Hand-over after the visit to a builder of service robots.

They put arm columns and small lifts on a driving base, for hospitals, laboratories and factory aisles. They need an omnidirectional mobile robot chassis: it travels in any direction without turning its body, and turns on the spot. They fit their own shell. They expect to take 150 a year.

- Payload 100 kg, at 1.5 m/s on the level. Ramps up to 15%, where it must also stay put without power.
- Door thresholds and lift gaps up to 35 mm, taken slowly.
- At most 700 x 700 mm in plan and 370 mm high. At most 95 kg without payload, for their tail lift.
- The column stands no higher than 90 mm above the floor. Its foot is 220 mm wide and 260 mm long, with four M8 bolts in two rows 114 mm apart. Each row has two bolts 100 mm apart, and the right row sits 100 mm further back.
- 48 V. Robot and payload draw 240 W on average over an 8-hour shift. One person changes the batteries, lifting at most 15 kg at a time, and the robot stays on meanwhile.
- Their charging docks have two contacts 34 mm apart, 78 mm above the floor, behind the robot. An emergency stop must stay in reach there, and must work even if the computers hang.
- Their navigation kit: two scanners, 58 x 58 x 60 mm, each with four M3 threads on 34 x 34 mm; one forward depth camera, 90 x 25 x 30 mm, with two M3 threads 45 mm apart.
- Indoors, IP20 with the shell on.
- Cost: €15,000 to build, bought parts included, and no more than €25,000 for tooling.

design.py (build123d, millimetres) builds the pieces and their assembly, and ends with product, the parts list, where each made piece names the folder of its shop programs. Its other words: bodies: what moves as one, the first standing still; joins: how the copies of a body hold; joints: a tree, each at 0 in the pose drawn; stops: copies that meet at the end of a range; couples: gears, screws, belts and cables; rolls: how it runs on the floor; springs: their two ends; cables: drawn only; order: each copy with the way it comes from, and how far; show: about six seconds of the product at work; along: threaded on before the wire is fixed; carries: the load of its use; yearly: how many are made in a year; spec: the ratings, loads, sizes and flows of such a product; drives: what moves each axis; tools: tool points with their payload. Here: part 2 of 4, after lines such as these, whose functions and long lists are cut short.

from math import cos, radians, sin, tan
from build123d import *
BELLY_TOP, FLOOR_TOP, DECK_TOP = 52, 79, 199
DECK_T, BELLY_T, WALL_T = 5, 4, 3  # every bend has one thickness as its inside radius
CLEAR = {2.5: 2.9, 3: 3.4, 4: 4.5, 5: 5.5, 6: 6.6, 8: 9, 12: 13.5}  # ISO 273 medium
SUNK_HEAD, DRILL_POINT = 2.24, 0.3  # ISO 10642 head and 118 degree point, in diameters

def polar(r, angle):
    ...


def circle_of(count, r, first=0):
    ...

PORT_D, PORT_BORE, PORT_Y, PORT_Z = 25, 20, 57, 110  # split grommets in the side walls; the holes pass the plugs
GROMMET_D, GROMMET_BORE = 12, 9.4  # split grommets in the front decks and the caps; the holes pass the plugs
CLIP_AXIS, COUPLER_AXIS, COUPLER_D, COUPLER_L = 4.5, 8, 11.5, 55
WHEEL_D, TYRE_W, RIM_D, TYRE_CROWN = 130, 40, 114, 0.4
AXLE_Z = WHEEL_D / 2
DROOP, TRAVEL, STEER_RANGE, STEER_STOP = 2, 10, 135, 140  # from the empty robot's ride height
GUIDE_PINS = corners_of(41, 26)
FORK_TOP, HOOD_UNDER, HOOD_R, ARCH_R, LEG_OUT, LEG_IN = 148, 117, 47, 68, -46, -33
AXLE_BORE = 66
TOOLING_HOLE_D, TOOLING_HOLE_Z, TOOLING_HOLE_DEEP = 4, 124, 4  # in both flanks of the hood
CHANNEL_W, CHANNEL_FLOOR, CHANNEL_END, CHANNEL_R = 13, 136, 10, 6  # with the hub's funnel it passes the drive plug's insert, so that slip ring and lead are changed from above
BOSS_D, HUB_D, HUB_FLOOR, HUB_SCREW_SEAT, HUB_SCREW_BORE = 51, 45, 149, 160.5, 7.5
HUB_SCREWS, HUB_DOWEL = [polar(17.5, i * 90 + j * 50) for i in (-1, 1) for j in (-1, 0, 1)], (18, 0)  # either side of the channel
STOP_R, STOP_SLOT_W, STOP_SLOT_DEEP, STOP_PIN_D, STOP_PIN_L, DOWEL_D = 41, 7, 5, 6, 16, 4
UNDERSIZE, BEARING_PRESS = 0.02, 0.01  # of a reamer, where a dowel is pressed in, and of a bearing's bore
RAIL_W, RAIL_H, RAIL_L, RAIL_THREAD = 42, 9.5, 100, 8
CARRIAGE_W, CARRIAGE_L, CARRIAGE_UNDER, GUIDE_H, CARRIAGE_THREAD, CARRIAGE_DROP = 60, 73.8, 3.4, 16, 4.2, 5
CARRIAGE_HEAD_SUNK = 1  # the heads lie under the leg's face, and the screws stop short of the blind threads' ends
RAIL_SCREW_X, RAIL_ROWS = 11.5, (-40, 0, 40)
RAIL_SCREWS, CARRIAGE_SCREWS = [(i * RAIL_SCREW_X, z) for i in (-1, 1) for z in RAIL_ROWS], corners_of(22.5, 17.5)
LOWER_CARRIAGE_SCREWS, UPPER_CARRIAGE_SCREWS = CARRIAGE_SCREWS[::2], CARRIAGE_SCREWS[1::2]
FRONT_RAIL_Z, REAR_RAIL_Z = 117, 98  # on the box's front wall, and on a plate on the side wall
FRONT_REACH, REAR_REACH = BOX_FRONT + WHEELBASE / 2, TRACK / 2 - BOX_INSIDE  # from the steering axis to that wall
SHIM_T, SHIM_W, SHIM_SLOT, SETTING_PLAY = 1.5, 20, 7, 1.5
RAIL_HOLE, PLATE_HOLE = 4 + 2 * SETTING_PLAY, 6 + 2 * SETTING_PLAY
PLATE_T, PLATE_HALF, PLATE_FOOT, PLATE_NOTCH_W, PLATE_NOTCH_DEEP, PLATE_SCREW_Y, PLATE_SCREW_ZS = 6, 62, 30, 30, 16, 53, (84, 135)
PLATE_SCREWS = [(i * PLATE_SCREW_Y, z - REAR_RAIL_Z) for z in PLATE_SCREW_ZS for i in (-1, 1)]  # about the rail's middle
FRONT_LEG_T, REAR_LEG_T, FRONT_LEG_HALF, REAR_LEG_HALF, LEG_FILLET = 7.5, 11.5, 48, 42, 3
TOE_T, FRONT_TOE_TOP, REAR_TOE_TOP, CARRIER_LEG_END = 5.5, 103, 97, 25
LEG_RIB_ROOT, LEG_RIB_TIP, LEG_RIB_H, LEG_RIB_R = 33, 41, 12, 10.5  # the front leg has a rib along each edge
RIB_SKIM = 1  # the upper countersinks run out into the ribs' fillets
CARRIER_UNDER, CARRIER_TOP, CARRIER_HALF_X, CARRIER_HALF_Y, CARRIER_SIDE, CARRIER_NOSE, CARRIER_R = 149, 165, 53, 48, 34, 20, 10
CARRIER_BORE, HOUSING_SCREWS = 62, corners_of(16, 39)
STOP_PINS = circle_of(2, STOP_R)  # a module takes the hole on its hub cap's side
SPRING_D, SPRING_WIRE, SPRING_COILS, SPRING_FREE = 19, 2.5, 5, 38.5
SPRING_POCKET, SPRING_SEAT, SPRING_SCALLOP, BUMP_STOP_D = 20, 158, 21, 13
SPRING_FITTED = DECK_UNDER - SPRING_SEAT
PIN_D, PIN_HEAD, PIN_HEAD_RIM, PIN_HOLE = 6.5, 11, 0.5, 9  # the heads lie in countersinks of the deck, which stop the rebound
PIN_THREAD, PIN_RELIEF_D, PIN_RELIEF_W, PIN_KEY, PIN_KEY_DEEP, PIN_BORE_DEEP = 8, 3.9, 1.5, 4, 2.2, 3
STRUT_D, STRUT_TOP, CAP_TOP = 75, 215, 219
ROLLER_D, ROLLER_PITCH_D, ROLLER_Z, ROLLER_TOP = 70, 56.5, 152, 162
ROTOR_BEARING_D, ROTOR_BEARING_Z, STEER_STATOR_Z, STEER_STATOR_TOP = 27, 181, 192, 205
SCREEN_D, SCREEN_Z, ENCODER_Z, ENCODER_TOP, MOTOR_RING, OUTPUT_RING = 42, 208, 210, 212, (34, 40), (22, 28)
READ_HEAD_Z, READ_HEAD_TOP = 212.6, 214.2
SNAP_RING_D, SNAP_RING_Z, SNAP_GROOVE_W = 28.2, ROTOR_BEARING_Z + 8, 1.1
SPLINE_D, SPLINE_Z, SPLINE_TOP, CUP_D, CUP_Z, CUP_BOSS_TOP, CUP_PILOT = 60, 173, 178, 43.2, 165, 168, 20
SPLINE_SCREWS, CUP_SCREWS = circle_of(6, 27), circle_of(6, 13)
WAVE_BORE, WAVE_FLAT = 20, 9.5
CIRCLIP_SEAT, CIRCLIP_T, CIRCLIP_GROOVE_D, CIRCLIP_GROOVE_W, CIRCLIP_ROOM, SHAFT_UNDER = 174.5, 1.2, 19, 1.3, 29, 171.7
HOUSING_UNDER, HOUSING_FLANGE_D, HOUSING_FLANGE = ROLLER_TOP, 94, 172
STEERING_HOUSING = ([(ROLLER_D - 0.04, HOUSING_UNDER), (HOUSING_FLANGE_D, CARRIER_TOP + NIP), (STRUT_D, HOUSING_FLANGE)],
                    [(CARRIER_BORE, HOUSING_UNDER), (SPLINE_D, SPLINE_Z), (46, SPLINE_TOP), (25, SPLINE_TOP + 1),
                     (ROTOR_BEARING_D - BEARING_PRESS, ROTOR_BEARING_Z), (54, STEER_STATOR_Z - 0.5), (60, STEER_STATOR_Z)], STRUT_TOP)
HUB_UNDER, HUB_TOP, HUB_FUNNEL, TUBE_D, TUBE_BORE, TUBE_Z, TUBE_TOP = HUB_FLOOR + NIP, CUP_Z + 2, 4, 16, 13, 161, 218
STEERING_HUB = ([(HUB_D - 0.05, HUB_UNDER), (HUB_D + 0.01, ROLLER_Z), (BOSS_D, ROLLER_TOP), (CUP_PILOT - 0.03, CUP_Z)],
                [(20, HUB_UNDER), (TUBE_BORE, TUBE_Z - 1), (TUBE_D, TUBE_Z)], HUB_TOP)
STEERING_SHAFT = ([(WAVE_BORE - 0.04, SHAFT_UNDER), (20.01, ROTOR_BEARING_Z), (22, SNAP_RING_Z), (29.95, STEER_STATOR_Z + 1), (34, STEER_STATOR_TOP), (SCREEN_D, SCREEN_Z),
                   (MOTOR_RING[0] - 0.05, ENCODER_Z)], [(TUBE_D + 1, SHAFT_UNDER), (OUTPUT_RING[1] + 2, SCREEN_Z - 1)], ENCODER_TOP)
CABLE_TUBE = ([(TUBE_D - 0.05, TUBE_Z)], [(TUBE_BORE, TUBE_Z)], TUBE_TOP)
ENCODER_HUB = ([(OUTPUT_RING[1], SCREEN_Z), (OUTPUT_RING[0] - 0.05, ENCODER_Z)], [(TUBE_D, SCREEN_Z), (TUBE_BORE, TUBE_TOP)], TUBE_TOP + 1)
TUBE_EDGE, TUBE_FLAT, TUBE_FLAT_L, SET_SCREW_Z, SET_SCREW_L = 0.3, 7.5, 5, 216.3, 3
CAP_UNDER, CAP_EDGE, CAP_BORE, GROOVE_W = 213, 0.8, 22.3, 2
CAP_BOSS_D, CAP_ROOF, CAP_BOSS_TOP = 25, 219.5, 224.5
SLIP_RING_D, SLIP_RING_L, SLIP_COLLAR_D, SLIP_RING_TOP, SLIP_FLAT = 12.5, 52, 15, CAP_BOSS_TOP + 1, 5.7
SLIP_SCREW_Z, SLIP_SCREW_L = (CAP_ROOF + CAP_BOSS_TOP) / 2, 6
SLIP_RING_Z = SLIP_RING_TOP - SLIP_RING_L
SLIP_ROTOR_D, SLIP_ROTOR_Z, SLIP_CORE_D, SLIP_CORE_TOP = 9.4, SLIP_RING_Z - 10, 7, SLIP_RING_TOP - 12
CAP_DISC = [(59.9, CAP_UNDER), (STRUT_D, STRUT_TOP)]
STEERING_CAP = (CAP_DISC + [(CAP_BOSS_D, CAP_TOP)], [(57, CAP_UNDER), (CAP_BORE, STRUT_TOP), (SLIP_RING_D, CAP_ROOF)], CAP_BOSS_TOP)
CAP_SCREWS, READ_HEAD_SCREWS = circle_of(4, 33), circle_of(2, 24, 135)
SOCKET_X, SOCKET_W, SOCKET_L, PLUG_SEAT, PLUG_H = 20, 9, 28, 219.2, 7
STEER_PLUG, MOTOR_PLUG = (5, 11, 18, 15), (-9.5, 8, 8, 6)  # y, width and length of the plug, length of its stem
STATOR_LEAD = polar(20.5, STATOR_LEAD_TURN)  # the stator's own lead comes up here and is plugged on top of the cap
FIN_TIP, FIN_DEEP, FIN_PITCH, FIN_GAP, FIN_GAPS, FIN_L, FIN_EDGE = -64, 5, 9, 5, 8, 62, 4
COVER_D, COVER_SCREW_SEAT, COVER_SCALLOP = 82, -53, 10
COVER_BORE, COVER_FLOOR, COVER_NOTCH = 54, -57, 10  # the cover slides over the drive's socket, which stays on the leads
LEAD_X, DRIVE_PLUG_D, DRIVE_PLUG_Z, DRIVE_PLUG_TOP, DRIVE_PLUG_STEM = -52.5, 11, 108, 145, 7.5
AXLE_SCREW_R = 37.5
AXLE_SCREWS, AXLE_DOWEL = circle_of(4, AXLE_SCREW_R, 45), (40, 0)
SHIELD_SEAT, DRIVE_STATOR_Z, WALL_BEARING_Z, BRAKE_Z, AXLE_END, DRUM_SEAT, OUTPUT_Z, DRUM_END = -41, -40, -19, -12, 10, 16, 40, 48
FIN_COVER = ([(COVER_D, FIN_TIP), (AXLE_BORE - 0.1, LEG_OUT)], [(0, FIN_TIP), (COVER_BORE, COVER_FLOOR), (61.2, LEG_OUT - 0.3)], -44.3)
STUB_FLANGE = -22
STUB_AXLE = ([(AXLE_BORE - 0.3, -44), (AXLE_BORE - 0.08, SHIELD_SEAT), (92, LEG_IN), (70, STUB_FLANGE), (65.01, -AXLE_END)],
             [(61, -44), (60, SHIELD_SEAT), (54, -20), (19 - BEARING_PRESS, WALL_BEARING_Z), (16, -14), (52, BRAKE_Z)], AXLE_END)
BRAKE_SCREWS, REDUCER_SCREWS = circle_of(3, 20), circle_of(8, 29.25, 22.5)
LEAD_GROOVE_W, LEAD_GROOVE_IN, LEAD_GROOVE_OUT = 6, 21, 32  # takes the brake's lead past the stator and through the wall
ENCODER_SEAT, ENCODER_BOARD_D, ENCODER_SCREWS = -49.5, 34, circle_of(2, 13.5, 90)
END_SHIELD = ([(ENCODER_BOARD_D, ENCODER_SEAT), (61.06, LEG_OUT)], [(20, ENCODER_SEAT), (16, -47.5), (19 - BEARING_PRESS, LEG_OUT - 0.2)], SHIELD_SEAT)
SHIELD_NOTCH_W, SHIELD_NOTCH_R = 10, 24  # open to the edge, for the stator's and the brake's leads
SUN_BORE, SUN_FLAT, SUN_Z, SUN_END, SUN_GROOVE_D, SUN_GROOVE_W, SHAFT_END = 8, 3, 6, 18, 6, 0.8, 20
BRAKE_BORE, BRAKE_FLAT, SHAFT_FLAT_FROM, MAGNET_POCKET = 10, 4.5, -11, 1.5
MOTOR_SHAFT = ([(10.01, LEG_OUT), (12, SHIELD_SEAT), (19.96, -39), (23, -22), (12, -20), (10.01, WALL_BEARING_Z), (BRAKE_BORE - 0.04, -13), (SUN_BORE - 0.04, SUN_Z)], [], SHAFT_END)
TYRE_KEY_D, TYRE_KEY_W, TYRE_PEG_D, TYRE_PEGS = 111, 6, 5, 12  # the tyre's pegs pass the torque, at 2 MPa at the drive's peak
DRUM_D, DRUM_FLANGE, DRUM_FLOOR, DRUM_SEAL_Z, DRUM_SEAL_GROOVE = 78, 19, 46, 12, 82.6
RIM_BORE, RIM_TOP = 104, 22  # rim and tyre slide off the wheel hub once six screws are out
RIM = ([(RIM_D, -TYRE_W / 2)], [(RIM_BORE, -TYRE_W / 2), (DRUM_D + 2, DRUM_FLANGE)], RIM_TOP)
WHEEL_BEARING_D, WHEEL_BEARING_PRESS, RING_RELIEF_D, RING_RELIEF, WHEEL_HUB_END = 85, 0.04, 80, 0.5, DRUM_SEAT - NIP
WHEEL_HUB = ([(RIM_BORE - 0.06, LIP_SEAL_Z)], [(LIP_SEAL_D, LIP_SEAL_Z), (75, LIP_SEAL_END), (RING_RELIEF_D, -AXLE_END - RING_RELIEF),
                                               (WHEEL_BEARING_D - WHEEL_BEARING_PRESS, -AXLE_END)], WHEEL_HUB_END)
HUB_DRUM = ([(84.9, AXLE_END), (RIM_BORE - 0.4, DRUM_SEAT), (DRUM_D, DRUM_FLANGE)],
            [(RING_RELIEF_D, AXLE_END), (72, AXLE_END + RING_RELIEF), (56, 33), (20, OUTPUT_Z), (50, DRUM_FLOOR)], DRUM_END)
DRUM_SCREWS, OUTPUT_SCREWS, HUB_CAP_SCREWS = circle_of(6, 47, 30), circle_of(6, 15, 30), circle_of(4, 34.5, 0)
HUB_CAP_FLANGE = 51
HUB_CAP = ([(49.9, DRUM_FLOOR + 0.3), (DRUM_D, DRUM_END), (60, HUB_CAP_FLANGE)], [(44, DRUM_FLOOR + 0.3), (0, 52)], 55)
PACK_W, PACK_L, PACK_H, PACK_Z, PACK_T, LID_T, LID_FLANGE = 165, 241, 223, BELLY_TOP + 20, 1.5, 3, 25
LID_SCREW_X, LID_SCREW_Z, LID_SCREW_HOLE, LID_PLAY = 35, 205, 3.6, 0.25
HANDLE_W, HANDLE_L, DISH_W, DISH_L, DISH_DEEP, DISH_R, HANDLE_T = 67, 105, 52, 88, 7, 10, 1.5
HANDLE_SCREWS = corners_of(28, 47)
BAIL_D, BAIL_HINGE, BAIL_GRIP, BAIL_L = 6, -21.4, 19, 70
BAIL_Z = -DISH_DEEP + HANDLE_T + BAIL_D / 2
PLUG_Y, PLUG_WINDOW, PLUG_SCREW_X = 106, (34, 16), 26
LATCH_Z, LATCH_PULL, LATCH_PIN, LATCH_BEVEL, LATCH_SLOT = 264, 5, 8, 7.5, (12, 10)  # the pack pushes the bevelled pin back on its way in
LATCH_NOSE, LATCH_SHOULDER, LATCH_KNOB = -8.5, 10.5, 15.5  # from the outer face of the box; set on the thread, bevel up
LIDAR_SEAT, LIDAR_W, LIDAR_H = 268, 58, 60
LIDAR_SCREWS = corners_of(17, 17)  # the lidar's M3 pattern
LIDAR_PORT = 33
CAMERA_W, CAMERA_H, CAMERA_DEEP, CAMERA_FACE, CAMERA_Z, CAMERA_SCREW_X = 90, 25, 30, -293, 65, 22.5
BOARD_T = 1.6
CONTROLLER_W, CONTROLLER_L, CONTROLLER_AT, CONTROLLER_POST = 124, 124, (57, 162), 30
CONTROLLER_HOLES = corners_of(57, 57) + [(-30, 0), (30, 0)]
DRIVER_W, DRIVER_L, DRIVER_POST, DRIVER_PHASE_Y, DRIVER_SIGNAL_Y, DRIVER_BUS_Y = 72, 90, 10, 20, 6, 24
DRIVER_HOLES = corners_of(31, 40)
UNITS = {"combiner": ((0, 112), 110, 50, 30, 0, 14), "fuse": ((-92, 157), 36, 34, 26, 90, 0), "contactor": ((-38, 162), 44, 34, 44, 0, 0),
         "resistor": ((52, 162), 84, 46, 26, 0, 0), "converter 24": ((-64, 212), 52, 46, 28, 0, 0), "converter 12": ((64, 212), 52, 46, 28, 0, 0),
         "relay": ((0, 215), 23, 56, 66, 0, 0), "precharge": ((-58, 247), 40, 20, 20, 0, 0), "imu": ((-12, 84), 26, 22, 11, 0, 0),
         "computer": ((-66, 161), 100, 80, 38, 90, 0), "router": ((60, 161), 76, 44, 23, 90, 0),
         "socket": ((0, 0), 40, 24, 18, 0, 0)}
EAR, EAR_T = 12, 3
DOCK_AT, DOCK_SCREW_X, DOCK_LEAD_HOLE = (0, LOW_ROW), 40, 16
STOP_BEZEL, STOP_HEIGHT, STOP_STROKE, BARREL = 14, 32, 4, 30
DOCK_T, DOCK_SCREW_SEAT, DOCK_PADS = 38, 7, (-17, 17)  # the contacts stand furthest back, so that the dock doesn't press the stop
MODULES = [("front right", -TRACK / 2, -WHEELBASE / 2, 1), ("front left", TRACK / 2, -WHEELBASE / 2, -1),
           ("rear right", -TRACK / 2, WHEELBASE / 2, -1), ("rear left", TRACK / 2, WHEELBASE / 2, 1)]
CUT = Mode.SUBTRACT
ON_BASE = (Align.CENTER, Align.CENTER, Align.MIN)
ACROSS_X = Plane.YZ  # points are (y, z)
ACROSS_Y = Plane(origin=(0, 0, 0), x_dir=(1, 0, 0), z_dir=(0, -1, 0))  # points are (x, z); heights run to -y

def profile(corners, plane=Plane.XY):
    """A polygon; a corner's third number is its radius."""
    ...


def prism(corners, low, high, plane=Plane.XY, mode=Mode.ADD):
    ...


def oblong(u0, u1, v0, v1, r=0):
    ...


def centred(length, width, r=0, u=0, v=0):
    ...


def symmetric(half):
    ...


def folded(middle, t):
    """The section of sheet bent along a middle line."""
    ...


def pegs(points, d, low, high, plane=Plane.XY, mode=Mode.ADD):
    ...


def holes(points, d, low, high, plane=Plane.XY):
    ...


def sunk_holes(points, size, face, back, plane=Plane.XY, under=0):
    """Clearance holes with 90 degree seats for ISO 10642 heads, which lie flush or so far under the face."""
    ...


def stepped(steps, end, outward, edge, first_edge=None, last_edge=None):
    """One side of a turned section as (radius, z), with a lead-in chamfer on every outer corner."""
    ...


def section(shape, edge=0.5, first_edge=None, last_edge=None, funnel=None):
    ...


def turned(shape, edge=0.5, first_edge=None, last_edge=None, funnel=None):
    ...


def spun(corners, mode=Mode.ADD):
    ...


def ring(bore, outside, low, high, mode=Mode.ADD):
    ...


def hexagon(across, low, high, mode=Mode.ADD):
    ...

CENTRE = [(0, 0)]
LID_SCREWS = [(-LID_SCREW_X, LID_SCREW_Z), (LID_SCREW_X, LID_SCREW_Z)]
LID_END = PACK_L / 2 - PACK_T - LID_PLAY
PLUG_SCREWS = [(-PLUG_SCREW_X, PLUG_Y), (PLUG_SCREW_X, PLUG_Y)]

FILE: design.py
def make_pack_lid():
    end, top, half = LID_END - LID_T / 2, PACK_H - LID_T / 2, PACK_W / 2 - 2 * PACK_T - LID_PLAY
    with BuildPart() as lid:
        prism(folded([(-end, PACK_H - LID_FLANGE), (-end, top), (end, top), (end, PACK_H - LID_FLANGE)], LID_T), -half, half, ACROSS_X)
        prism(centred(PACK_W, 2 * LID_END - 4 * LID_T), PACK_H - LID_T, PACK_H)
        prism(centred(DISH_W + 0.6, DISH_L + 0.6, DISH_R), PACK_H - LID_T, PACK_H, mode=CUT)
        holes(HANDLE_SCREWS, 3, PACK_H - LID_T, PACK_H)
        holes(LID_SCREWS, 3, -PACK_L / 2, PACK_L / 2, ACROSS_Y)
    return lid.part


# ---------------------------------------------------------------- suspension and steering pieces
LEAD_IN = 0.5


def lead_in(d, z, way, plane=Plane.XY):
    """A chamfer on the mouth of a bore about the plane's z, which opens toward way."""
    with Locations(plane.location * Pos(0, 0, z) * Rot(180 if way > 0 else 0, 0, 0)):
        Cone(d / 2 + LEAD_IN, d / 2 - LEAD_IN, 2 * LEAD_IN, align=ON_BASE, mode=CUT)


def make_rail_plate():
    """z = 0 is its back, and y is up. The notches leave the side wall's ports free."""
    half, ear = RAIL_L / 2, PLATE_SCREWS[0][1] - SHIM_W / 2
    with BuildPart() as plate:
        prism(symmetric([(PLATE_FOOT, -half, 3), (PLATE_HALF, ear, 3), (PLATE_HALF, half, 3)]), 0, PLATE_T)
        for i in (-1, 1):
            prism(centred(2 * PLATE_NOTCH_DEEP, PLATE_NOTCH_W, 8, i * PLATE_HALF, PORT_Z - REAR_RAIL_Z), 0, PLATE_T, mode=CUT)
        holes(PLATE_SCREWS, PLATE_HOLE, 0, PLATE_T)
        sunk_holes(RAIL_SCREWS, 4, 0, PLATE_T)
    return plate.part


def slotted_shim(length):
    """It slides in toward -x, round the screws that are there already."""
    with BuildPart() as shim:
        prism(centred(length, SHIM_W, 2), 0, SHIM_T)
        with BuildSketch():
            SlotCenterPoint((-length, 0), ((length - SHIM_W) / 2 + SETTING_PLAY, 0), SHIM_SLOT)
        extrude(amount=SHIM_T, mode=CUT)
    return shim.part


def make_rail_shim():
    return slotted_shim(2 * RAIL_SCREW_X + SHIM_W)


def make_plate_shim():
    return slotted_shim(SHIM_W)


FRONT_FACE, REAR_FACE = FRONT_REACH - SHIM_T - GUIDE_H, REAR_REACH - SHIM_T - PLATE_T - GUIDE_H
FRONT_CARRIAGE_Z, REAR_CARRIAGE_Z = FRONT_RAIL_Z - CARRIAGE_DROP, REAR_RAIL_Z - CARRIAGE_DROP
# The front carrier's arm points to +y, the rear one's to +x.
FRONT_CARRIER = symmetric([(CARRIER_NOSE, -CARRIER_HALF_Y, CARRIER_R), (CARRIER_HALF_X, -CARRIER_SIDE, CARRIER_R), (CARRIER_HALF_X, CARRIER_SIDE, CARRIER_R), (FRONT_LEG_HALF, FRONT_FACE)])
REAR_CARRIER = [(x, i * y, *r) for i in (-1, 1) for x, y, *r in [(REAR_FACE, REAR_LEG_HALF), (CARRIER_NOSE, CARRIER_HALF_Y, CARRIER_R),
                                                                 (-CARRIER_NOSE, CARRIER_HALF_Y, CARRIER_R), (-CARRIER_HALF_X, CARRIER_SIDE, CARRIER_R)][::i]]
FRONT_LEG, REAR_LEG = Plane(origin=(0, FRONT_FACE, FRONT_CARRIAGE_Z), x_dir=(1, 0, 0), z_dir=(0, -1, 0)), Plane(origin=(REAR_FACE, 0, REAR_CARRIAGE_Z), x_dir=(0, -1, 0), z_dir=(-1, 0, 0))
# The room that is milled out for the wheel: beside the leg, and beside its toe.
ROOM, FRONT_WEB = 2 * CARRIER_HALF_X, FRONT_FACE - FRONT_LEG_T
FRONT_ROOMS = (symmetric([(ROOM, -ROOM), (ROOM, FRONT_WEB - LEG_RIB_H), (LEG_RIB_TIP, FRONT_WEB - LEG_RIB_H, LEG_FILLET), (LEG_RIB_ROOT, FRONT_WEB, LEG_RIB_R)]),
               oblong(-ROOM, ROOM, -ROOM, FRONT_FACE - TOE_T))
REAR_ROOMS = [oblong(-ROOM, REAR_FACE - t, -ROOM, ROOM) for t in (REAR_LEG_T, TOE_T)]


def carrier_body(outline, leg, leg_t, rooms, toe_top):
    """A plate that holds the steering bearing and the springs, with a leg for the carriage; leg is the plane of the carriage's face."""
    under = leg.origin.Z - CARRIER_LEG_END
    with BuildPart() as carrier:
        prism(outline, under, CARRIER_TOP)
        for corners, roof in zip(rooms, (CARRIER_UNDER, toe_top)):
            with BuildPart(mode=CUT) as room:
                extrude(profile(corners, Plane.XY.offset(under)), amount=roof - under, dir=(0, 0, 1))
                fillet(room.edges().group_by(Axis.Z)[-1], LEG_FILLET)
        holes(CENTRE, CARRIER_BORE, CARRIER_UNDER, CARRIER_TOP)
        holes(CENTRE, ROLLER_D, ROLLER_Z, CARRIER_TOP)
        lead_in(ROLLER_D, CARRIER_TOP, 1)
        holes(GUIDE_PINS, SPRING_POCKET, SPRING_SEAT, CARRIER_TOP)
        holes(GUIDE_PINS + HOUSING_SCREWS, 5, CARRIER_UNDER, CARRIER_TOP)
        holes(STOP_PINS, STOP_PIN_D - UNDERSIZE, CARRIER_UNDER, CARRIER_TOP)
        sunk_holes(UPPER_CARRIAGE_SCREWS, 4, leg_t + RIB_SKIM, 0, leg, CARRIAGE_HEAD_SUNK + RIB_SKIM)
        sunk_holes(LOWER_CARRIAGE_SCREWS, 4, TOE_T, 0, leg, CARRIAGE_HEAD_SUNK)
    return carrier.part


def make_front_carrier():
    return carrier_body(FRONT_CARRIER, FRONT_LEG, FRONT_LEG_T, FRONT_ROOMS, FRONT_TOE_TOP)


def make_rear_carrier():
    return carrier_body(REAR_CARRIER, REAR_LEG, REAR_LEG_T, REAR_ROOMS, REAR_TOE_TOP)


PIN_END, PIN_TOP, PIN_NECK = SPRING_SEAT - PIN_THREAD, DECK_TOP + PIN_HEAD_RIM, DECK_TOP - (PIN_HEAD - PIN_D) / 2
PIN_SECTION = [(2, PIN_END), (2.5, PIN_END + LEAD_IN), (2.5, SPRING_SEAT), (PIN_D / 2, SPRING_SEAT), (PIN_D / 2, PIN_NECK), (PIN_HEAD / 2, DECK_TOP), (PIN_HEAD / 2, PIN_TOP)]


def make_guide_pin():
    with BuildPart() as pin:
        spun([(0, PIN_END), *PIN_SECTION, (0, PIN_TOP)])
        ring(PIN_RELIEF_D, PIN_D, SPRING_SEAT - PIN_RELIEF_W, SPRING_SEAT, CUT)
        holes(CENTRE, PIN_KEY, PIN_TOP - PIN_BORE_DEEP, PIN_TOP)
        hexagon(PIN_KEY, PIN_TOP - PIN_KEY_DEEP, PIN_TOP, CUT)
    return pin.part


def make_spring():
    with BuildPart() as spring:
        ring(SPRING_D - 2 * SPRING_WIRE, SPRING_D, 0, SPRING_FITTED)
    return spring.part


def blind_threads(points, size, face, depth):
    """Tapped holes from a face, drilled three pitches deeper; depth is negative downward."""
    pitch = PITCH[size]
    holes(points, size, face, face + depth)
    holes(points, size - pitch, face, face + depth + (3 * pitch if depth > 0 else -3 * pitch))


PITCH = {2.5: 0.45, 3: 0.5, 4: 0.7, 5: 0.8, 6: 1, 8: 1.25}
M3_DEEP, M4_DEEP = 8, 11


def make_steering_housing():
    with BuildPart() as housing:
        turned(STEERING_HOUSING)
        holes(CENTRE, SNAP_RING_D, SNAP_RING_Z, SNAP_RING_Z + SNAP_GROOVE_W)
        holes(GUIDE_PINS, SPRING_SCALLOP, CARRIER_TOP, HOUSING_FLANGE)
        holes(HOUSING_SCREWS, CLEAR[5], CARRIER_TOP, HOUSING_FLANGE)
        blind_threads(SPLINE_SCREWS, 3, SPLINE_TOP, M3_DEEP)
        blind_threads(CAP_SCREWS, 3, STRUT_TOP, -M3_DEEP)
    return housing.part


def make_steering_hub():
    with BuildPart() as hub:
        turned(STEERING_HUB, funnel=HUB_FUNNEL)
        holes(HUB_SCREWS, CLEAR[4], HUB_UNDER, CUP_Z)
        holes(HUB_SCREWS, HUB_SCREW_BORE, HUB_SCREW_SEAT, CUP_Z)
        holes([HUB_DOWEL], DOWEL_D + 0.1, HUB_UNDER, CUP_Z)
        blind_threads(CUP_SCREWS, 3, CUP_Z, -M3_DEEP)
    return hub.part


def make_steering_shaft():
    with BuildPart() as shaft:
        turned(STEERING_SHAFT)
        ring(CIRCLIP_GROOVE_D, CIRCLIP_ROOM, CIRCLIP_SEAT - CIRCLIP_GROOVE_W, CIRCLIP_SEAT, CUT)
        prism(oblong(WAVE_FLAT, WAVE_BORE, -WAVE_FLAT, WAVE_FLAT), SHAFT_UNDER, ROTOR_BEARING_Z, mode=CUT)
    return shaft.part


def make_cable_tube():
    with BuildPart() as tube:
        turned(CABLE_TUBE, TUBE_EDGE)
        prism(oblong(-TUBE_D, -TUBE_FLAT, -TUBE_FLAT, TUBE_FLAT), TUBE_TOP - TUBE_FLAT_L, TUBE_TOP, mode=CUT)
    return tube.part


def make_encoder_hub():
    with BuildPart() as hub:
        turned(ENCODER_HUB, TUBE_EDGE, last_edge=LEAD_IN)
        holes([(0, SET_SCREW_Z)], 3, -TUBE_D, -TUBE_FLAT, ACROSS_X)
    return hub.part


CAP_WINDOW = centred(SOCKET_W + 0.6, SOCKET_L + 0.6, 3, SOCKET_X, 0)
CAP_OUTLINE = stepped(CAP_DISC, CAP_TOP, 1, TUBE_EDGE, last_edge=CAP_EDGE) + [
    (CAP_BOSS_D / 2, CAP_TOP), (CAP_BOSS_D / 2, CAP_BOSS_TOP - LEAD_IN), (CAP_BOSS_D / 2 - LEAD_IN, CAP_BOSS_TOP)]


def make_steering_cap():
    with BuildPart() as cap:
        _, bore = section(STEERING_CAP, TUBE_EDGE)
        spun(CAP_OUTLINE + bore[::-1])
        holes([(0, SLIP_SCREW_Z)], 3, -CAP_BOSS_D / 2, 0, ACROSS_X)
        sunk_holes(CAP_SCREWS, 3, CAP_TOP, STRUT_TOP)
        holes(READ_HEAD_SCREWS, 3, STRUT_TOP, CAP_TOP)
        prism(CAP_WINDOW, STRUT_TOP, CAP_TOP, mode=CUT)
        holes([STATOR_LEAD], GROMMET_D, STRUT_TOP, CAP_TOP)
    return cap.part


AXLE = Pos(0, 0, AXLE_Z) * Rot(0, 90, 0)
AXLE_PLANE = Plane(AXLE)
STOP_SLOT_END = STEER_STOP - 0.7

def make_fork():
    with BuildPart() as fork:
        with BuildSketch(Plane.XY.offset(HOOD_UNDER)):
            Circle(HOOD_R)
            Polygon(*oblong(LEG_OUT, 0, -HOOD_R, HOOD_R), align=None)
            Polygon(*oblong(-2 * HOOD_R, LEG_OUT, -HOOD_R, HOOD_R), align=None, mode=CUT)
        extrude(amount=FORK_TOP - HOOD_UNDER)
        holes(CENTRE, 2 * ARCH_R, LEG_IN, HOOD_R, AXLE_PLANE)
        with BuildSketch(ACROSS_X.offset(LEG_OUT)):
            with Locations((0, AXLE_Z)):
                Circle(HOOD_R)
            Polygon(*oblong(-HOOD_R, HOOD_R, AXLE_Z, HOOD_UNDER), align=None)
        extrude(amount=LEG_IN - LEG_OUT)
        holes(CENTRE, AXLE_BORE, LEG_OUT, LEG_IN, AXLE_PLANE)
        lead_in(AXLE_BORE, LEG_OUT, -1, AXLE_PLANE)
        lead_in(AXLE_BORE, LEG_IN, 1, AXLE_PLANE)
        holes(AXLE_SCREWS, CLEAR[4], LEG_OUT, LEG_IN, AXLE_PLANE)
        holes([AXLE_DOWEL], DOWEL_D + 0.1, LEG_OUT, LEG_IN, AXLE_PLANE)
        with Locations(*[Pos(0, i * (HOOD_R - TOOLING_HOLE_DEEP), TOOLING_HOLE_Z) * Rot(90 * i, 0, 0) for i in (-1, 1)]):
            Cylinder(TOOLING_HOLE_D / 2, TOOLING_HOLE_DEEP, align=(Align.CENTER, Align.CENTER, Align.MAX), mode=CUT)
            Cone(TOOLING_HOLE_D / 2, 0, DRILL_POINT * TOOLING_HOLE_D, align=ON_BASE, mode=CUT)
        # the boss clamps the steering bearing's inner ring against the hub's shoulder
        pegs(CENTRE, BOSS_D, FORK_TOP, ROLLER_Z)
        holes(CENTRE, HUB_D, HUB_FLOOR, ROLLER_Z)
        lead_in(HUB_D, ROLLER_Z, 1)
        blind_threads(HUB_SCREWS, 4, HUB_FLOOR, -M4_DEEP)
        holes([HUB_DOWEL], DOWEL_D - UNDERSIZE, HOOD_UNDER, HUB_FLOOR)
        # the cable's channel
        half = CHANNEL_W / 2
        prism([(LEG_OUT, -half), (CHANNEL_END, -half, CHANNEL_R), (CHANNEL_END, half, CHANNEL_R), (LEG_OUT, half)], CHANNEL_FLOOR, ROLLER_Z, mode=CUT)
        # the slot in which the stop pin runs
        with BuildSketch(Plane.XY.offset(FORK_TOP - STOP_SLOT_DEEP)):
            SlotArc(Edge.make_circle(STOP_R, start_angle=-STOP_SLOT_END, end_angle=STOP_SLOT_END), STOP_SLOT_W)
        extrude(amount=STOP_SLOT_DEEP, dir=(0, 0, 1), mode=CUT)
    return fork.part


# ---------------------------------------------------------------- drive pieces
def lead_way(width, inner, outer, low, high):
    """A slot with round ends that lies upward from radius inner to radius outer."""
    with BuildSketch(Plane.XY.offset(low)) as slot:
        with Locations((-(inner + outer) / 2, 0)):
            SlotOverall(outer - inner, width)
    extrude(slot.sketch, amount=high - low, mode=CUT)


def make_stub_axle():
    with BuildPart() as axle:
        turned(STUB_AXLE)
        holes(AXLE_SCREWS, 4, LEG_IN, STUB_FLANGE)
        holes([AXLE_DOWEL], DOWEL_D - UNDERSIZE, LEG_IN, STUB_FLANGE)
        holes(BRAKE_SCREWS, 3, WALL_BEARING_Z, BRAKE_Z)
        lead_way(LEAD_GROOVE_W, LEAD_GROOVE_IN, LEAD_GROOVE_OUT, LEG_OUT, BRAKE_Z)
        blind_threads(REDUCER_SCREWS, 3, AXLE_END, -M3_DEEP)
    return axle.part


def make_end_shield():
    with BuildPart() as shield:
        turned(END_SHIELD)
        holes(ENCODER_SCREWS, 2.5, ENCODER_SEAT, SHIELD_SEAT)
        lead_way(SHIELD_NOTCH_W, SHIELD_NOTCH_R - SHIELD_NOTCH_W / 2, AXLE_BORE, LEG_OUT, SHIELD_SEAT)
    return shield.part


def make_motor_shaft():  # stainless, so that it doesn't bend the field of the encoder's magnet
    with BuildPart() as shaft:
        turned(MOTOR_SHAFT)
        holes(CENTRE, 6.1, LEG_OUT, LEG_OUT + MAGNET_POCKET)
        ring(SUN_GROOVE_D, BRAKE_BORE, SUN_END, SUN_END + SUN_GROOVE_W, CUT)
        for flat, start in ((BRAKE_FLAT, SHAFT_FLAT_FROM), (SUN_FLAT, SUN_Z)):
            prism(oblong(flat, 6, -6, 6), start, SHAFT_END, mode=CUT)
    return shaft.part


FIN_GROOVES = [(k - (FIN_GAPS - 1) / 2) * FIN_PITCH for k in range(FIN_GAPS)]


def make_fin_cover():
    with BuildPart() as cover:
        turned(FIN_COVER, first_edge=FIN_EDGE)
        with BuildSketch(Plane.XY.offset(FIN_TIP)):
            with Locations(*[(x, 0) for x in FIN_GROOVES]):
                Rectangle(FIN_GAP, COVER_D)
            with Locations((0, -FIN_L), (0, FIN_L)):
                Rectangle(COVER_D, FIN_L)
        extrude(amount=FIN_DEEP, mode=CUT)
        with BuildSketch(Plane.XY.offset(FIN_TIP)):
            with PolarLocations(AXLE_SCREW_R + COVER_SCALLOP / 2, 4, 45):
                SlotCenterToCenter(COVER_SCALLOP, COVER_SCALLOP)
        extrude(amount=COVER_SCREW_SEAT - FIN_TIP, mode=CUT)
        holes(AXLE_SCREWS, CLEAR[4], COVER_SCREW_SEAT, LEG_OUT)
        lead_way(COVER_NOTCH, 0, COVER_D, COVER_FLOOR, FIN_COVER[2])
    return cover.part


PEG_PLANES = [Plane(Rot(0, 0, 360 * k / TYRE_PEGS) * ACROSS_X.location) for k in range(TYRE_PEGS)]


def make_wheel_hub():
    with BuildPart() as hub:
        turned(WHEEL_HUB)
        blind_threads(DRUM_SCREWS, 4, WHEEL_HUB_END, -M4_DEEP)
    return hub.part


def make_rim():
    with BuildPart() as rim:
        turned(RIM)
        ring(TYRE_KEY_D, WHEEL_D, -TYRE_KEY_W / 2, TYRE_KEY_W / 2, CUT)
        holes(DRUM_SCREWS, CLEAR[4], DRUM_FLANGE, RIM_TOP)
        for plane in PEG_PLANES:
            holes(CENTRE, TYRE_PEG_D, DRUM_D / 2, RIM_D / 2, plane)
    return rim.part


def make_tyre():
    shoulder, half = WHEEL_D / 2 - TYRE_CROWN, TYRE_W / 2 - LEAD_IN
    with BuildPart() as tyre:
        spun([(RIM_D / 2, -half), (shoulder, -half, 2), (WHEEL_D / 2, 0, 200), (shoulder, half, 2), (RIM_D / 2, half)])
        ring(TYRE_KEY_D, RIM_D, -TYRE_KEY_W / 2, TYRE_KEY_W / 2)
        for plane in PEG_PLANES:
            pegs(CENTRE, TYRE_PEG_D, DRUM_D / 2, RIM_D / 2, plane)
        holes(CENTRE, RIM_BORE, -half, half)
    return tyre.part


def make_hub_drum():
    with BuildPart() as drum:
        turned(HUB_DRUM)
        ring(DRUM_SEAL_GROOVE, RIM_D, DRUM_SEAL_Z, DRUM_SEAL_Z + GROOVE_W, CUT)
        holes(DRUM_SCREWS, CLEAR[4], DRUM_SEAT, DRUM_FLANGE)
        holes(OUTPUT_SCREWS, CLEAR[5], OUTPUT_Z, DRUM_FLOOR)
        blind_threads(HUB_CAP_SCREWS, 3, DRUM_END, -M3_DEEP)
    return drum.part


def make_hub_cap():
    with BuildPart() as cap:
        turned(HUB_CAP, last_edge=1.5)
        holes(HUB_CAP_SCREWS, CLEAR[3], DRUM_END, HUB_CAP_FLANGE)
    return cap.part


# ---------------------------------------------------------------- circuit boards
def make_controller_board():
    with BuildPart() as board:
        prism(centred(CONTROLLER_W, CONTROLLER_L, 3), 0, BOARD_T)
        holes(CONTROLLER_HOLES, 3.2, 0, BOARD_T)
    return board.part


def make_driver_board():
    with BuildPart() as board:
        prism(centred(DRIVER_W, DRIVER_L, 3), 0, BOARD_T)
        holes(DRIVER_HOLES, 3.2, 0, BOARD_T)
    return board.part


def make_encoder_board():
    with BuildPart() as board:
        pegs(CENTRE, ENCODER_BOARD_D, 0, BOARD_T)
        holes(ENCODER_SCREWS, 2.7, 0, BOARD_T)
    return board.part


# ---------------------------------------------------------------- bought: standard parts
CAP_HEAD = {2.5: (4.5, 2), 3: (5.5, 2.5), 4: (7, 3), 5: (8.5, 4), 6: (10, 5)}
BUTTON_HEAD = {3: (5.7, 1.65, 2), 4: (7.6, 2.2, 2.5)}
SUNK_KEY = {3: 2, 4: 2.5, 5: 3}


def shank(d, length):
    return [(0, -length), (0.38 * d, -length), (d / 2, 0.12 * d - length)]


def make_cap_screw(d, length):  # ISO 4762
    head, key = CAP_HEAD[d]
    with BuildPart() as screw:
        spun(shank(d, length) + [(d / 2, 0), (head / 2, 0), (head / 2, 0.9 * d), (0.45 * head, d), (0, d)])
        hexagon(key, 0.45 * d, d, CUT)
    return screw.part


def make_button_screw(d, length):  # ISO 7380
    head, height, key = BUTTON_HEAD[d]
    with BuildPart() as screw:
        spun(shank(d, length) + [(d / 2, 0), (head / 2, 0), (head / 2, 0.15 * height), (0.455 * head, 0.4 * height), (0.22 * head, height), (0, height)])
        hexagon(key, 0.35 * height, height, CUT)
    return screw.part


def make_sunk_screw(d, length):  # ISO 10642
    rim = SUNK_HEAD * d / 2
    with BuildPart() as screw:
        spun(shank(d, length) + [(d / 2, d / 2 - rim), (rim, 0), (0, 0)])
        hexagon(SUNK_KEY[d], -0.44 * d, 0, CUT)
    return screw.part


RAIL_WASHER, PLATE_WASHER = (12, 1), (18, 1.6)  # ISO 7093


def make_washer_screw(screw, outside, t):
    """A screw with a captive washer; z = 0 is the washer's face."""
    with BuildPart() as combined:
        pegs(CENTRE, outside, 0, t)
        with Locations((0, 0, t)):
            add(screw)
    return combined.part


def make_set_screw(d, length):  # ISO 4026
    with BuildPart() as screw:
        spun(shank(d, length) + [(d / 2, 0), (0, 0)])
        hexagon(d / 2, -0.39 * length, 0, CUT)
    return screw.part


def make_wave_circlip():  # DIN 471, 20 x 1.2
    low, lugs = CIRCLIP_SEAT - CIRCLIP_T, [polar(11.5, 180 + i * 17) for i in (-1, 1)]
    with BuildPart() as circlip:
        pegs(CENTRE, CIRCLIP_GROOVE_D + 5, low, CIRCLIP_SEAT)
        pegs(lugs, 4.2, low, CIRCLIP_SEAT)
        holes(CENTRE, CIRCLIP_GROOVE_D, low, CIRCLIP_SEAT)
        holes(lugs, 2, low, CIRCLIP_SEAT)
        prism(oblong(-CIRCLIP_ROOM, 0, -1.5, 1.5), low, CIRCLIP_SEAT, mode=CUT)
    return circlip.part


def make_e_clip():  # DIN 6799, 6
    with BuildPart() as clip:
        ring(SUN_GROOVE_D, 12, 0, 0.7)
        prism([(0, -2.6), (4, -2.6), (6, -4), (6, 4), (4, 2.6), (0, 2.6)], 0, 0.7, mode=CUT)
    return clip.part


def make_snap_ring():  # SB 27
    with BuildPart() as snap:
        ring(SNAP_RING_D - 3, SNAP_RING_D, SNAP_RING_Z, SNAP_RING_Z + 1)
        prism(oblong(0, SNAP_RING_D, -2.5, 2.5), SNAP_RING_Z, SNAP_RING_Z + 1, mode=CUT)
    return snap.part


def make_dowel(d, length):  # ISO 2338, m6
    with BuildPart() as dowel:
        turned(([(d + 0.01, 0)], [], length), d / 10)
    return dowel.part


def make_weld_nut(d, across, height, cap=0):  # DIN 928; a cap closes it
    with BuildPart() as nut:
        prism(centred(across, across, 2), 0, height + cap)
        holes(CENTRE, d, 0, height)
    return nut.part


def make_ring(bore, outside, low, high):
    """Bearing rings, bushes, seals, magnets and encoder rings."""
    with BuildPart() as part:
        turned(([(outside, low)], [(bore, low)] if bore else [], high), min(0.3, (outside - bore) / 8))
    return part.part


def make_o_ring(bore, cord):
    with BuildPart() as seal:
        Torus((bore + cord) / 2, cord / 2)
    return seal.part


def make_buffer(d, height, stud, stud_length):
    with BuildPart() as buffer:
        turned(([(stud, -stud_length), (d, 0)], [], height), last_edge=2)
    return buffer.part


def make_post(height):
    """Hexagon spacer, M3 outside below and inside above."""
    with BuildPart() as post:
        hexagon(5.5, 0, height)
        pegs(CENTRE, 3, -WALL_T, 0)
        holes(CENTRE, 3, height - 5, height)
    return post.part


def make_grommet(hole, bore, wall):
    with BuildPart() as grommet:
        turned(([(hole + 3, -1), (hole, 0), (hole + 3, wall)], [(bore, -1)], wall + 1), 0.3)
    return grommet.part


def make_cable_clip(d, axis):
    """The cable snaps in along x."""
    with BuildPart() as clip:
        prism(centred(16, 16, 2), 0, 1.2)
        prism(centred(8, d / 2), 0, axis)
        pegs([(0, axis)], d + 2.4, -4, 4, ACROSS_X)
        holes([(0, axis)], d, -4, 4, ACROSS_X)
        prism(centred(8, 0.7 * d), axis, 2 * axis, mode=CUT)
    return clip.part


RACE_Z, RACE_W, RACE_DEEP = 6, 2.4, 1


def make_guide_rail():
    """z = 0 is the wall, and y is up."""
    with BuildPart() as rail:
        prism(centred(RAIL_W, RAIL_L), 0, RAIL_H)
        for i in (-1, 1):
            prism(centred(2 * RACE_DEEP, RAIL_L, 0, i * RAIL_W / 2), RACE_Z - RACE_W / 2, RACE_Z + RACE_W / 2, mode=CUT)
        holes(RAIL_SCREWS, 4, 0, RAIL_THREAD)
    return rail.part


def make_guide_carriage():
    with BuildPart() as carriage:
        prism(centred(CARRIAGE_W, CARRIAGE_L, 1), CARRIAGE_UNDER, GUIDE_H)
        prism(centred(RAIL_W + 0.1, CARRIAGE_L), CARRIAGE_UNDER, RAIL_H + 0.05, mode=CUT)
        for i in (-1, 1):
            prism(centred(2 * RACE_DEEP - 0.1, CARRIAGE_L, 0, i * RAIL_W / 2), RACE_Z - RACE_W / 2 + 0.05, RACE_Z + RACE_W / 2 - 0.05)
        holes(CARRIAGE_SCREWS, 4, GUIDE_H - CARRIAGE_THREAD, GUIDE_H)
    return carriage.part


# ---------------------------------------------------------------- bought: motors, gearing, brake, encoders
def flatted_bore(d, flat, low, high):
    with BuildSketch(Plane.XY.offset(low)) as bore:
        Circle(d / 2)
        Polygon(*oblong(flat + 0.03, d, -d, d), align=None, mode=CUT)
    extrude(bore.sketch, amount=high - low, mode=CUT)
    chamfer([edge for face in faces(Select.LAST).filter_by(Axis.Z) for wire in face.inner_wires() for edge in wire.edges()], 0.3)


def make_stator(bore, low, high):
    with BuildPart() as stator:
        turned(([(59.95, low)], [(bore + 3, low), (bore, low + 2), (bore + 3, high - 2)], high))
    return stator.part


def make_circular_spline():
    with BuildPart() as spline:
        turned(([(SPLINE_D - 0.02, SPLINE_Z)], [(CUP_D + 0.1, SPLINE_Z)], SPLINE_TOP), 0.3)
        holes(SPLINE_SCREWS, CLEAR[3], SPLINE_Z, SPLINE_TOP)
    return spline.part


def make_flexspline():
    with BuildPart() as cup:
        turned(([(32, CUP_Z)], [(CUP_PILOT, CUP_Z)], CUP_BOSS_TOP), 0.3)
        turned(([(CUP_D, CUP_Z + 1)], [(31, CUP_Z + 1), (CUP_D - 1, CUP_Z + 1.5)], SPLINE_TOP), 0.1)
        holes(CUP_SCREWS, CLEAR[3], CUP_Z, CUP_BOSS_TOP)
    return cup.part


def make_wave_generator():
    with BuildPart() as generator:
        turned(([(CUP_D - 1.1, SPLINE_Z), (23, SPLINE_TOP)], [(CIRCLIP_ROOM, SPLINE_Z), (0, CIRCLIP_SEAT)], ROTOR_BEARING_Z), 0.3, first_edge=LEAD_IN)
        flatted_bore(WAVE_BORE, WAVE_FLAT, CIRCLIP_SEAT, ROTOR_BEARING_Z)
    return generator.part


PLUG_STEM_W, PLUG_STEM_Z = SOCKET_W - 3, STRUT_TOP


def make_read_head():
    """Reads both magnet rings, and carries the sockets for the stator's lead and for the lead to the driver."""
    with BuildPart() as head:
        ring(OUTPUT_RING[0] + 1, 56, READ_HEAD_Z, READ_HEAD_TOP)
        with BuildSketch(Plane.XY.offset(READ_HEAD_Z)):
            SlotCenterPoint([1.5 * v for v in STATOR_LEAD], STATOR_LEAD, GROMMET_D + 3.4)
        extrude(amount=READ_HEAD_TOP - READ_HEAD_Z, mode=CUT)
        pegs(READ_HEAD_SCREWS, 6, READ_HEAD_TOP, STRUT_TOP)
        holes(READ_HEAD_SCREWS, CLEAR[3], READ_HEAD_Z, STRUT_TOP)
        prism(centred(SOCKET_W, SOCKET_L, 3, SOCKET_X, 0), READ_HEAD_TOP, PLUG_SEAT)
        for y, _, _, stem in (STEER_PLUG, MOTOR_PLUG):
            prism(centred(PLUG_STEM_W, stem, 1, SOCKET_X, y), PLUG_STEM_Z, PLUG_SEAT, mode=CUT)
    return head.part


def make_cap_plug(y, width, length, stem):
    with BuildPart() as plug:
        prism(centred(width, length, 2, SOCKET_X, y), PLUG_SEAT, PLUG_SEAT + PLUG_H)
        chamfer(plug.edges().group_by(Axis.Z)[-1], 1)
        prism(centred(PLUG_STEM_W, stem, 1, SOCKET_X, y), PLUG_STEM_Z, PLUG_SEAT)
    return plug.part


DRIVE_SOCKET_UNDER, DRIVE_SOCKET_DEEP = AXLE_Z + COVER_BORE / 2 - 2.5, 3.5  # the plug goes in and out under the carrier


def make_drive_socket():
    """Its two collars hold it in the cover's notch, which the fork closes."""
    inner, outer, neck = AXLE_Z + COVER_BORE / 2 - 1, AXLE_Z + COVER_D / 2, COVER_NOTCH / 2 - 0.05
    with BuildPart() as socket:
        prism(symmetric([(neck + 1.5, DRIVE_SOCKET_UNDER), (neck + 1.5, inner), (neck, inner), (neck, outer), (neck + 3, outer), (neck + 3, DRIVE_PLUG_Z, 1)]),
              COVER_FLOOR + 0.05, LEG_OUT - 0.05, ACROSS_X)
        holes([(LEAD_X, 0)], DRIVE_PLUG_STEM, DRIVE_PLUG_Z - DRIVE_SOCKET_DEEP, DRIVE_PLUG_Z)
    return socket.part


def make_drive_plug():
    """Angled plug with a coupling ring; the lead leaves it toward the fork's channel. Its shell is closed round the insert once that is through."""
    with BuildPart() as plug:
        turned(([(DRIVE_PLUG_STEM, DRIVE_PLUG_Z - DRIVE_SOCKET_DEEP), (DRIVE_PLUG_D + 1.5, DRIVE_PLUG_Z), (DRIVE_PLUG_D, DRIVE_PLUG_Z + 9)], [], DRIVE_PLUG_TOP), last_edge=1.5)
    return plug.part


def make_slip_ring():
    """The case, with the brushes; the upper lead is potted into its head."""
    with BuildPart() as case:
        turned(([(SLIP_RING_D - 0.05, SLIP_RING_Z), (SLIP_COLLAR_D, CAP_BOSS_TOP)], [(SLIP_CORE_D + 0.1, SLIP_RING_Z), (0, SLIP_CORE_TOP)], SLIP_RING_TOP), first_edge=LEAD_IN)
        prism(oblong(-SLIP_RING_D, -SLIP_FLAT, -SLIP_FLAT, SLIP_FLAT), CAP_ROOF, CAP_BOSS_TOP, mode=CUT)
    return case.part


def make_slip_ring_rotor():
    """The lower lead is potted into its end."""
    with BuildPart() as rotor:
        turned(([(SLIP_ROTOR_D, SLIP_ROTOR_Z), (SLIP_CORE_D, SLIP_RING_Z - 0.5)], [], SLIP_CORE_TOP - 0.5))
    return rotor.part


def make_lead_coupler():
    """Plug and socket as mated, along x; the plug passes the deck."""
    with BuildPart() as coupler:
        pegs(CENTRE, COUPLER_D, -COUPLER_L / 2, COUPLER_L / 2, ACROSS_X)
        chamfer(coupler.edges().filter_by(GeomType.CIRCLE), 1.5)
    return coupler.part


BRAKE_END, REDUCER_FLANGE = 2, 15
# The reducer's grease is kept from the dry brake by an end wall, whose lip seal runs on a ground collar of the sun
REDUCER_SEAL_D, REDUCER_SEAL_Z, REDUCER_BOSS_D, REDUCER_WALL_Z, REDUCER_WALL_T, REDUCER_WALL_BORE = 21, 3, 27, 6, 1.5, 17
SUN_COLLAR_D, SUN_COLLAR_Z, SUN_TEETH_Z, PLANET_Z = 15, 2.5, 7, 8


def make_brake_body():
    with BuildPart() as brake:
        turned(([(48, BRAKE_Z)], [(17, BRAKE_Z), (34, -9), (17, -7)], BRAKE_END), 0.3)
        holes(BRAKE_SCREWS, CLEAR[3], BRAKE_Z, BRAKE_END)
    return brake.part


def make_brake_disc():
    with BuildPart() as disc:
        turned(([(14, SHAFT_FLAT_FROM), (33, -8.9), (14, -7.1)], [], -2), 0.3)
        flatted_bore(BRAKE_BORE, BRAKE_FLAT, SHAFT_FLAT_FROM, -2)
    return disc.part


def make_reducer_case():
    with BuildPart() as case:
        turned(([(REDUCER_BOSS_D, REDUCER_SEAL_Z), (51.97, REDUCER_WALL_Z), (69, AXLE_END), (52, REDUCER_FLANGE)],
                [(REDUCER_SEAL_D, REDUCER_SEAL_Z), (REDUCER_WALL_BORE, REDUCER_WALL_Z), (44, REDUCER_WALL_Z + REDUCER_WALL_T)], 32))
        holes(REDUCER_SCREWS, CLEAR[3], AXLE_END, REDUCER_FLANGE)
    return case.part


def make_reducer_sun():
    with BuildPart() as sun:
        turned(([(SUN_COLLAR_D, SUN_COLLAR_Z), (14, SUN_TEETH_Z)], [], SUN_END), 0.3)
        holes(CENTRE, BRAKE_BORE + 0.1, SUN_COLLAR_Z, SUN_Z)
        flatted_bore(SUN_BORE, SUN_FLAT, SUN_Z, SUN_END)
    return sun.part


def make_reducer_output():
    with BuildPart() as output:
        turned(([(43.9, 19), (19.97, OUTPUT_Z)], [], OUTPUT_Z + 3))
        pegs(circle_of(3, 14.5), 14, PLANET_Z, 19)
        holes(CENTRE, 14, SUN_END, SHAFT_END + 1)
        holes(OUTPUT_SCREWS, 5, OUTPUT_Z - 9, OUTPUT_Z)
    return output.part


# ---------------------------------------------------------------- bought: packs
STACK_L, STACK_W, STACK_H, CELLS = 180, 150, 190, 15  # under the handle, so that the pack hangs level
STACK_TOP = PACK_T + STACK_H
BMS_Y, BMS_H = -55, 12


def make_cell_stack():
    with BuildPart() as stack:
        prism(centred(STACK_W, STACK_L), PACK_T, STACK_TOP)
        with Locations(*[(i * STACK_W / 2, (k / CELLS - 0.5) * STACK_L, PACK_T) for i in (-1, 1) for k in range(1, CELLS)]):
            Box(4, 1, STACK_H, align=ON_BASE, mode=CUT)
    return stack.part


def make_pack_manager():
    with BuildPart() as manager:
        prism(centred(110, 60, 3, 0, BMS_Y), STACK_TOP, STACK_TOP + BMS_H)
    return manager.part


def make_pack_connector():
    with BuildPart() as connector:
        prism(centred(64, 22, 3, 0, PLUG_Y), PACK_T, PACK_T + 7)
        prism(centred(40, 22, 0, 0, PLUG_Y), PACK_T, 28)
        prism(centred(30.4, 12.4, 2, 0, PLUG_Y), PACK_T, 14, mode=CUT)
        holes(PLUG_SCREWS, 4, PACK_T, PACK_T + 7)
    return connector.part


def make_pack_socket():
    with BuildPart() as socket:
        add(make_unit("socket"))
        prism(centred(30, 12, 4), UNITS["socket"][3], PACK_Z - BELLY_TOP + 12)
        chamfer(socket.edges().group_by(Axis.Z)[-1], 3)
    return socket.part


def make_handle_dish():
    with BuildPart() as dish:
        prism(centred(HANDLE_W, HANDLE_L, 5), 0, HANDLE_T)
        prism(centred(DISH_W, DISH_L, DISH_R), -DISH_DEEP, 0)
        prism(centred(DISH_W - 2 * HANDLE_T, DISH_L - 2 * HANDLE_T, DISH_R - HANDLE_T), HANDLE_T - DISH_DEEP, HANDLE_T, mode=CUT)
        pegs([(BAIL_HINGE, BAIL_Z)], BAIL_D + 2, -20, 20, ACROSS_Y)
        holes([(BAIL_HINGE, BAIL_Z)], BAIL_D + 0.1, -BAIL_L / 2 + 8, BAIL_L / 2 - 8, ACROSS_Y)
        holes(HANDLE_SCREWS, CLEAR[3], 0, HANDLE_T)
    return dish.part


def make_handle_bail():
    loop = oblong(BAIL_HINGE, BAIL_GRIP, -BAIL_L / 2, BAIL_L / 2, 9)
    path = profile(loop, Plane.XY.offset(BAIL_Z)).face().outer_wire()
    with BuildPart() as bail:
        with BuildSketch(Plane(origin=path @ 0, z_dir=path % 0)):
            Circle(BAIL_D / 2)
        sweep(path=path)
    return bail.part


def make_latch_body():
    """Latch plunger M12 x 1.5; z = 0 is the wall's outer face, and -y is up."""
    with BuildPart() as body:
        hexagon(14, LATCH_SHOULDER, LATCH_KNOB)
        pegs(CENTRE, 12, LATCH_NOSE, LATCH_SHOULDER)
        holes(CENTRE, LATCH_PIN + 0.1, LATCH_NOSE, 3 + LATCH_PULL)
        prism(centred(5.1, 5.1), LATCH_NOSE, LATCH_KNOB, mode=CUT)
    return body.part


def make_latch_pin():
    """Its square stem keeps the bevel up."""
    tip, top = LATCH_NOSE - LATCH_PULL, -LATCH_PIN / 2
    with BuildPart() as pin:
        pegs(CENTRE, LATCH_PIN, tip, 3)
        prism(centred(5, 5), 3, LATCH_KNOB)
        turned(([(12, LATCH_KNOB), (21, 30)], [], 38.5), 0.3, last_edge=2.5)
        prism([(top, tip), (top + LATCH_BEVEL, tip), (top, LATCH_NOSE)], -LATCH_PIN, LATCH_PIN, ACROSS_X, CUT)
    return pin.part


# ---------------------------------------------------------------- bought: sensors and electrics
LIDAR_BASE_H, LIDAR_CORNER, LIDAR_PORT_Z, LIDAR_PANEL = 33, 18, 13, 22
COLLAR_Z, COLLAR_LAP, LIDAR_SEAM, VENT_PITCH, VENT_W, VENT_H = 27, 1, 1, 7.5, 3.5, 22
DOME_R, DOME_Z, DOME_DISC = 20, 42, 14


def make_lidar():
    """Dome lidar; its M12 socket faces +y."""
    side = LIDAR_W / 2 - COLLAR_LAP
    with BuildPart() as lidar:
        prism(centred(LIDAR_W, LIDAR_W, LIDAR_CORNER), COLLAR_Z, LIDAR_BASE_H)
        fillet(lidar.edges().group_by(Axis.Z)[-1], 0.8)
        for inset, top in ((COLLAR_LAP, COLLAR_Z - LIDAR_SEAM), (COLLAR_LAP + LIDAR_SEAM, COLLAR_Z)):
            prism(centred(LIDAR_W - 2 * inset, LIDAR_W - 2 * inset, LIDAR_CORNER - inset), 0, top)
        spun([(0, LIDAR_BASE_H), (side, LIDAR_BASE_H), (side, LIDAR_BASE_H + 4, 2), (DOME_R + 1, LIDAR_BASE_H + 8), (0, LIDAR_BASE_H + 8)])
        with Locations((0, 0, DOME_Z)):
            Sphere(DOME_R)
        holes(CENTRE, 2 * DOME_R, LIDAR_H, DOME_Z + DOME_R)
        holes(CENTRE, DOME_DISC, LIDAR_H - 0.5, LIDAR_H)
        with Locations(*[Rot(0, 0, turn) * Pos(side, k * VENT_PITCH, 0) for turn in (0, 180, 270) for k in (-1, 0, 1)]):
            Box(2 * VENT_W, VENT_W, VENT_H, align=ON_BASE, mode=CUT)
        prism(centred(LIDAR_PANEL, LIDAR_PANEL, 2, 0, LIDAR_PORT_Z), -side - 2, -side + 2, ACROSS_Y)
        pegs([(0, LIDAR_PORT_Z)], 12, -LIDAR_PORT, -side, ACROSS_Y)
        holes(LIDAR_SCREWS, 3, 0, 6)
    return lidar.part


BEZEL_T, LENSES = 2, [(-21, 17), (-6, 7), (20, 11)]


def make_camera_body():
    """z = 0 is the camera's back."""
    with BuildPart() as camera:
        with BuildSketch():
            SlotOverall(CAMERA_W, CAMERA_H)
        extrude(amount=CAMERA_DEEP - BEZEL_T)
        for x, d in LENSES:
            pegs([(x, 0)], d, CAMERA_DEEP - BEZEL_T, CAMERA_DEEP - 0.3)
        holes([(-CAMERA_SCREW_X, 0), (CAMERA_SCREW_X, 0)], 3, 0, 5)
    return camera.part

def make_camera_bezel():
    with BuildPart() as bezel:
        with BuildSketch(Plane.XY.offset(CAMERA_DEEP - BEZEL_T)):
            SlotOverall(CAMERA_W - 2, CAMERA_H - 2)
        extrude(amount=BEZEL_T)
        for x, d in LENSES:
            holes([(x, 0)], d, CAMERA_DEEP - BEZEL_T, CAMERA_DEEP)
    return bezel.part


def make_unit(name, fins=0):
    """A cased unit with a flange for two M3 screws."""
    _, length, width, height, _, offset = UNITS[name]
    with BuildPart() as unit:
        prism(centred(length + 2 * EAR, width, 3), 0, EAR_T)
        prism(centred(length, width, 2), EAR_T, height)
        holes([(i * (length + EAR) / 2, offset) for i in (-1, 1)], CLEAR[3], 0, EAR_T)
        if fins:
            with Locations(*[(0, ((k + 1) / (fins + 1) - 0.5) * width, height - 4) for k in range(fins)]):
                Box(length, 3, 4, align=ON_BASE, mode=CUT)
    return unit.part


def make_panel_device(d, proud, mouth=None):
    """A button, socket or sensor with a threaded barrel; z = 0 is the panel's face."""
    with BuildPart() as device:
        turned(([(d, -BARREL), (d + 4, 0), (d - 4, 2)], [], proud))
        if mouth:
            prism(centred(*mouth), proud - 12, proud, mode=CUT)
    return device.part


def make_panel_nut(d):
    with BuildPart() as nut:
        ring(d, d + 6, -WALL_T - 4, -WALL_T)
    return nut.part


def make_stop_body():
    with BuildPart() as body:
        turned(([(22, -BARREL), (30, 0)], [(0, -BARREL), (14.2, -STOP_STROKE - 4), (10.2, 0)], STOP_BEZEL))
    return body.part


def make_stop_head():
    with BuildPart() as head:
        turned(([(14, -4), (10, 0), (40, STOP_BEZEL + STOP_STROKE + 4)], [], STOP_HEIGHT), last_edge=5)
    return head.part


def make_dock_block():
    with BuildPart() as block:
        prism(centred(2 * DOCK_SCREW_X + 14, 36, 4), 0, DOCK_T)
        holes([(-DOCK_SCREW_X, 0), (DOCK_SCREW_X, 0)], CLEAR[3], 0, DOCK_T)
        holes([(-DOCK_SCREW_X, 0), (DOCK_SCREW_X, 0)], 8, DOCK_SCREW_SEAT, DOCK_T)
    return block.part


def make_dock_contact():
    with BuildPart() as contact:
        prism(centred(26, 26, 3), DOCK_T, DOCK_T + 2)
    return contact.part


# ---------------------------------------------------------------- places
HERE = [Location()]
FLIP = Rot(180, 0, 0)
CORNERS = [Pos(x, y, 0) * Rot(0, 0, 0 if way > 0 else 180) for _, x, y, way in MODULES]
CAP_TURNS = (0, 180, 180, 180)
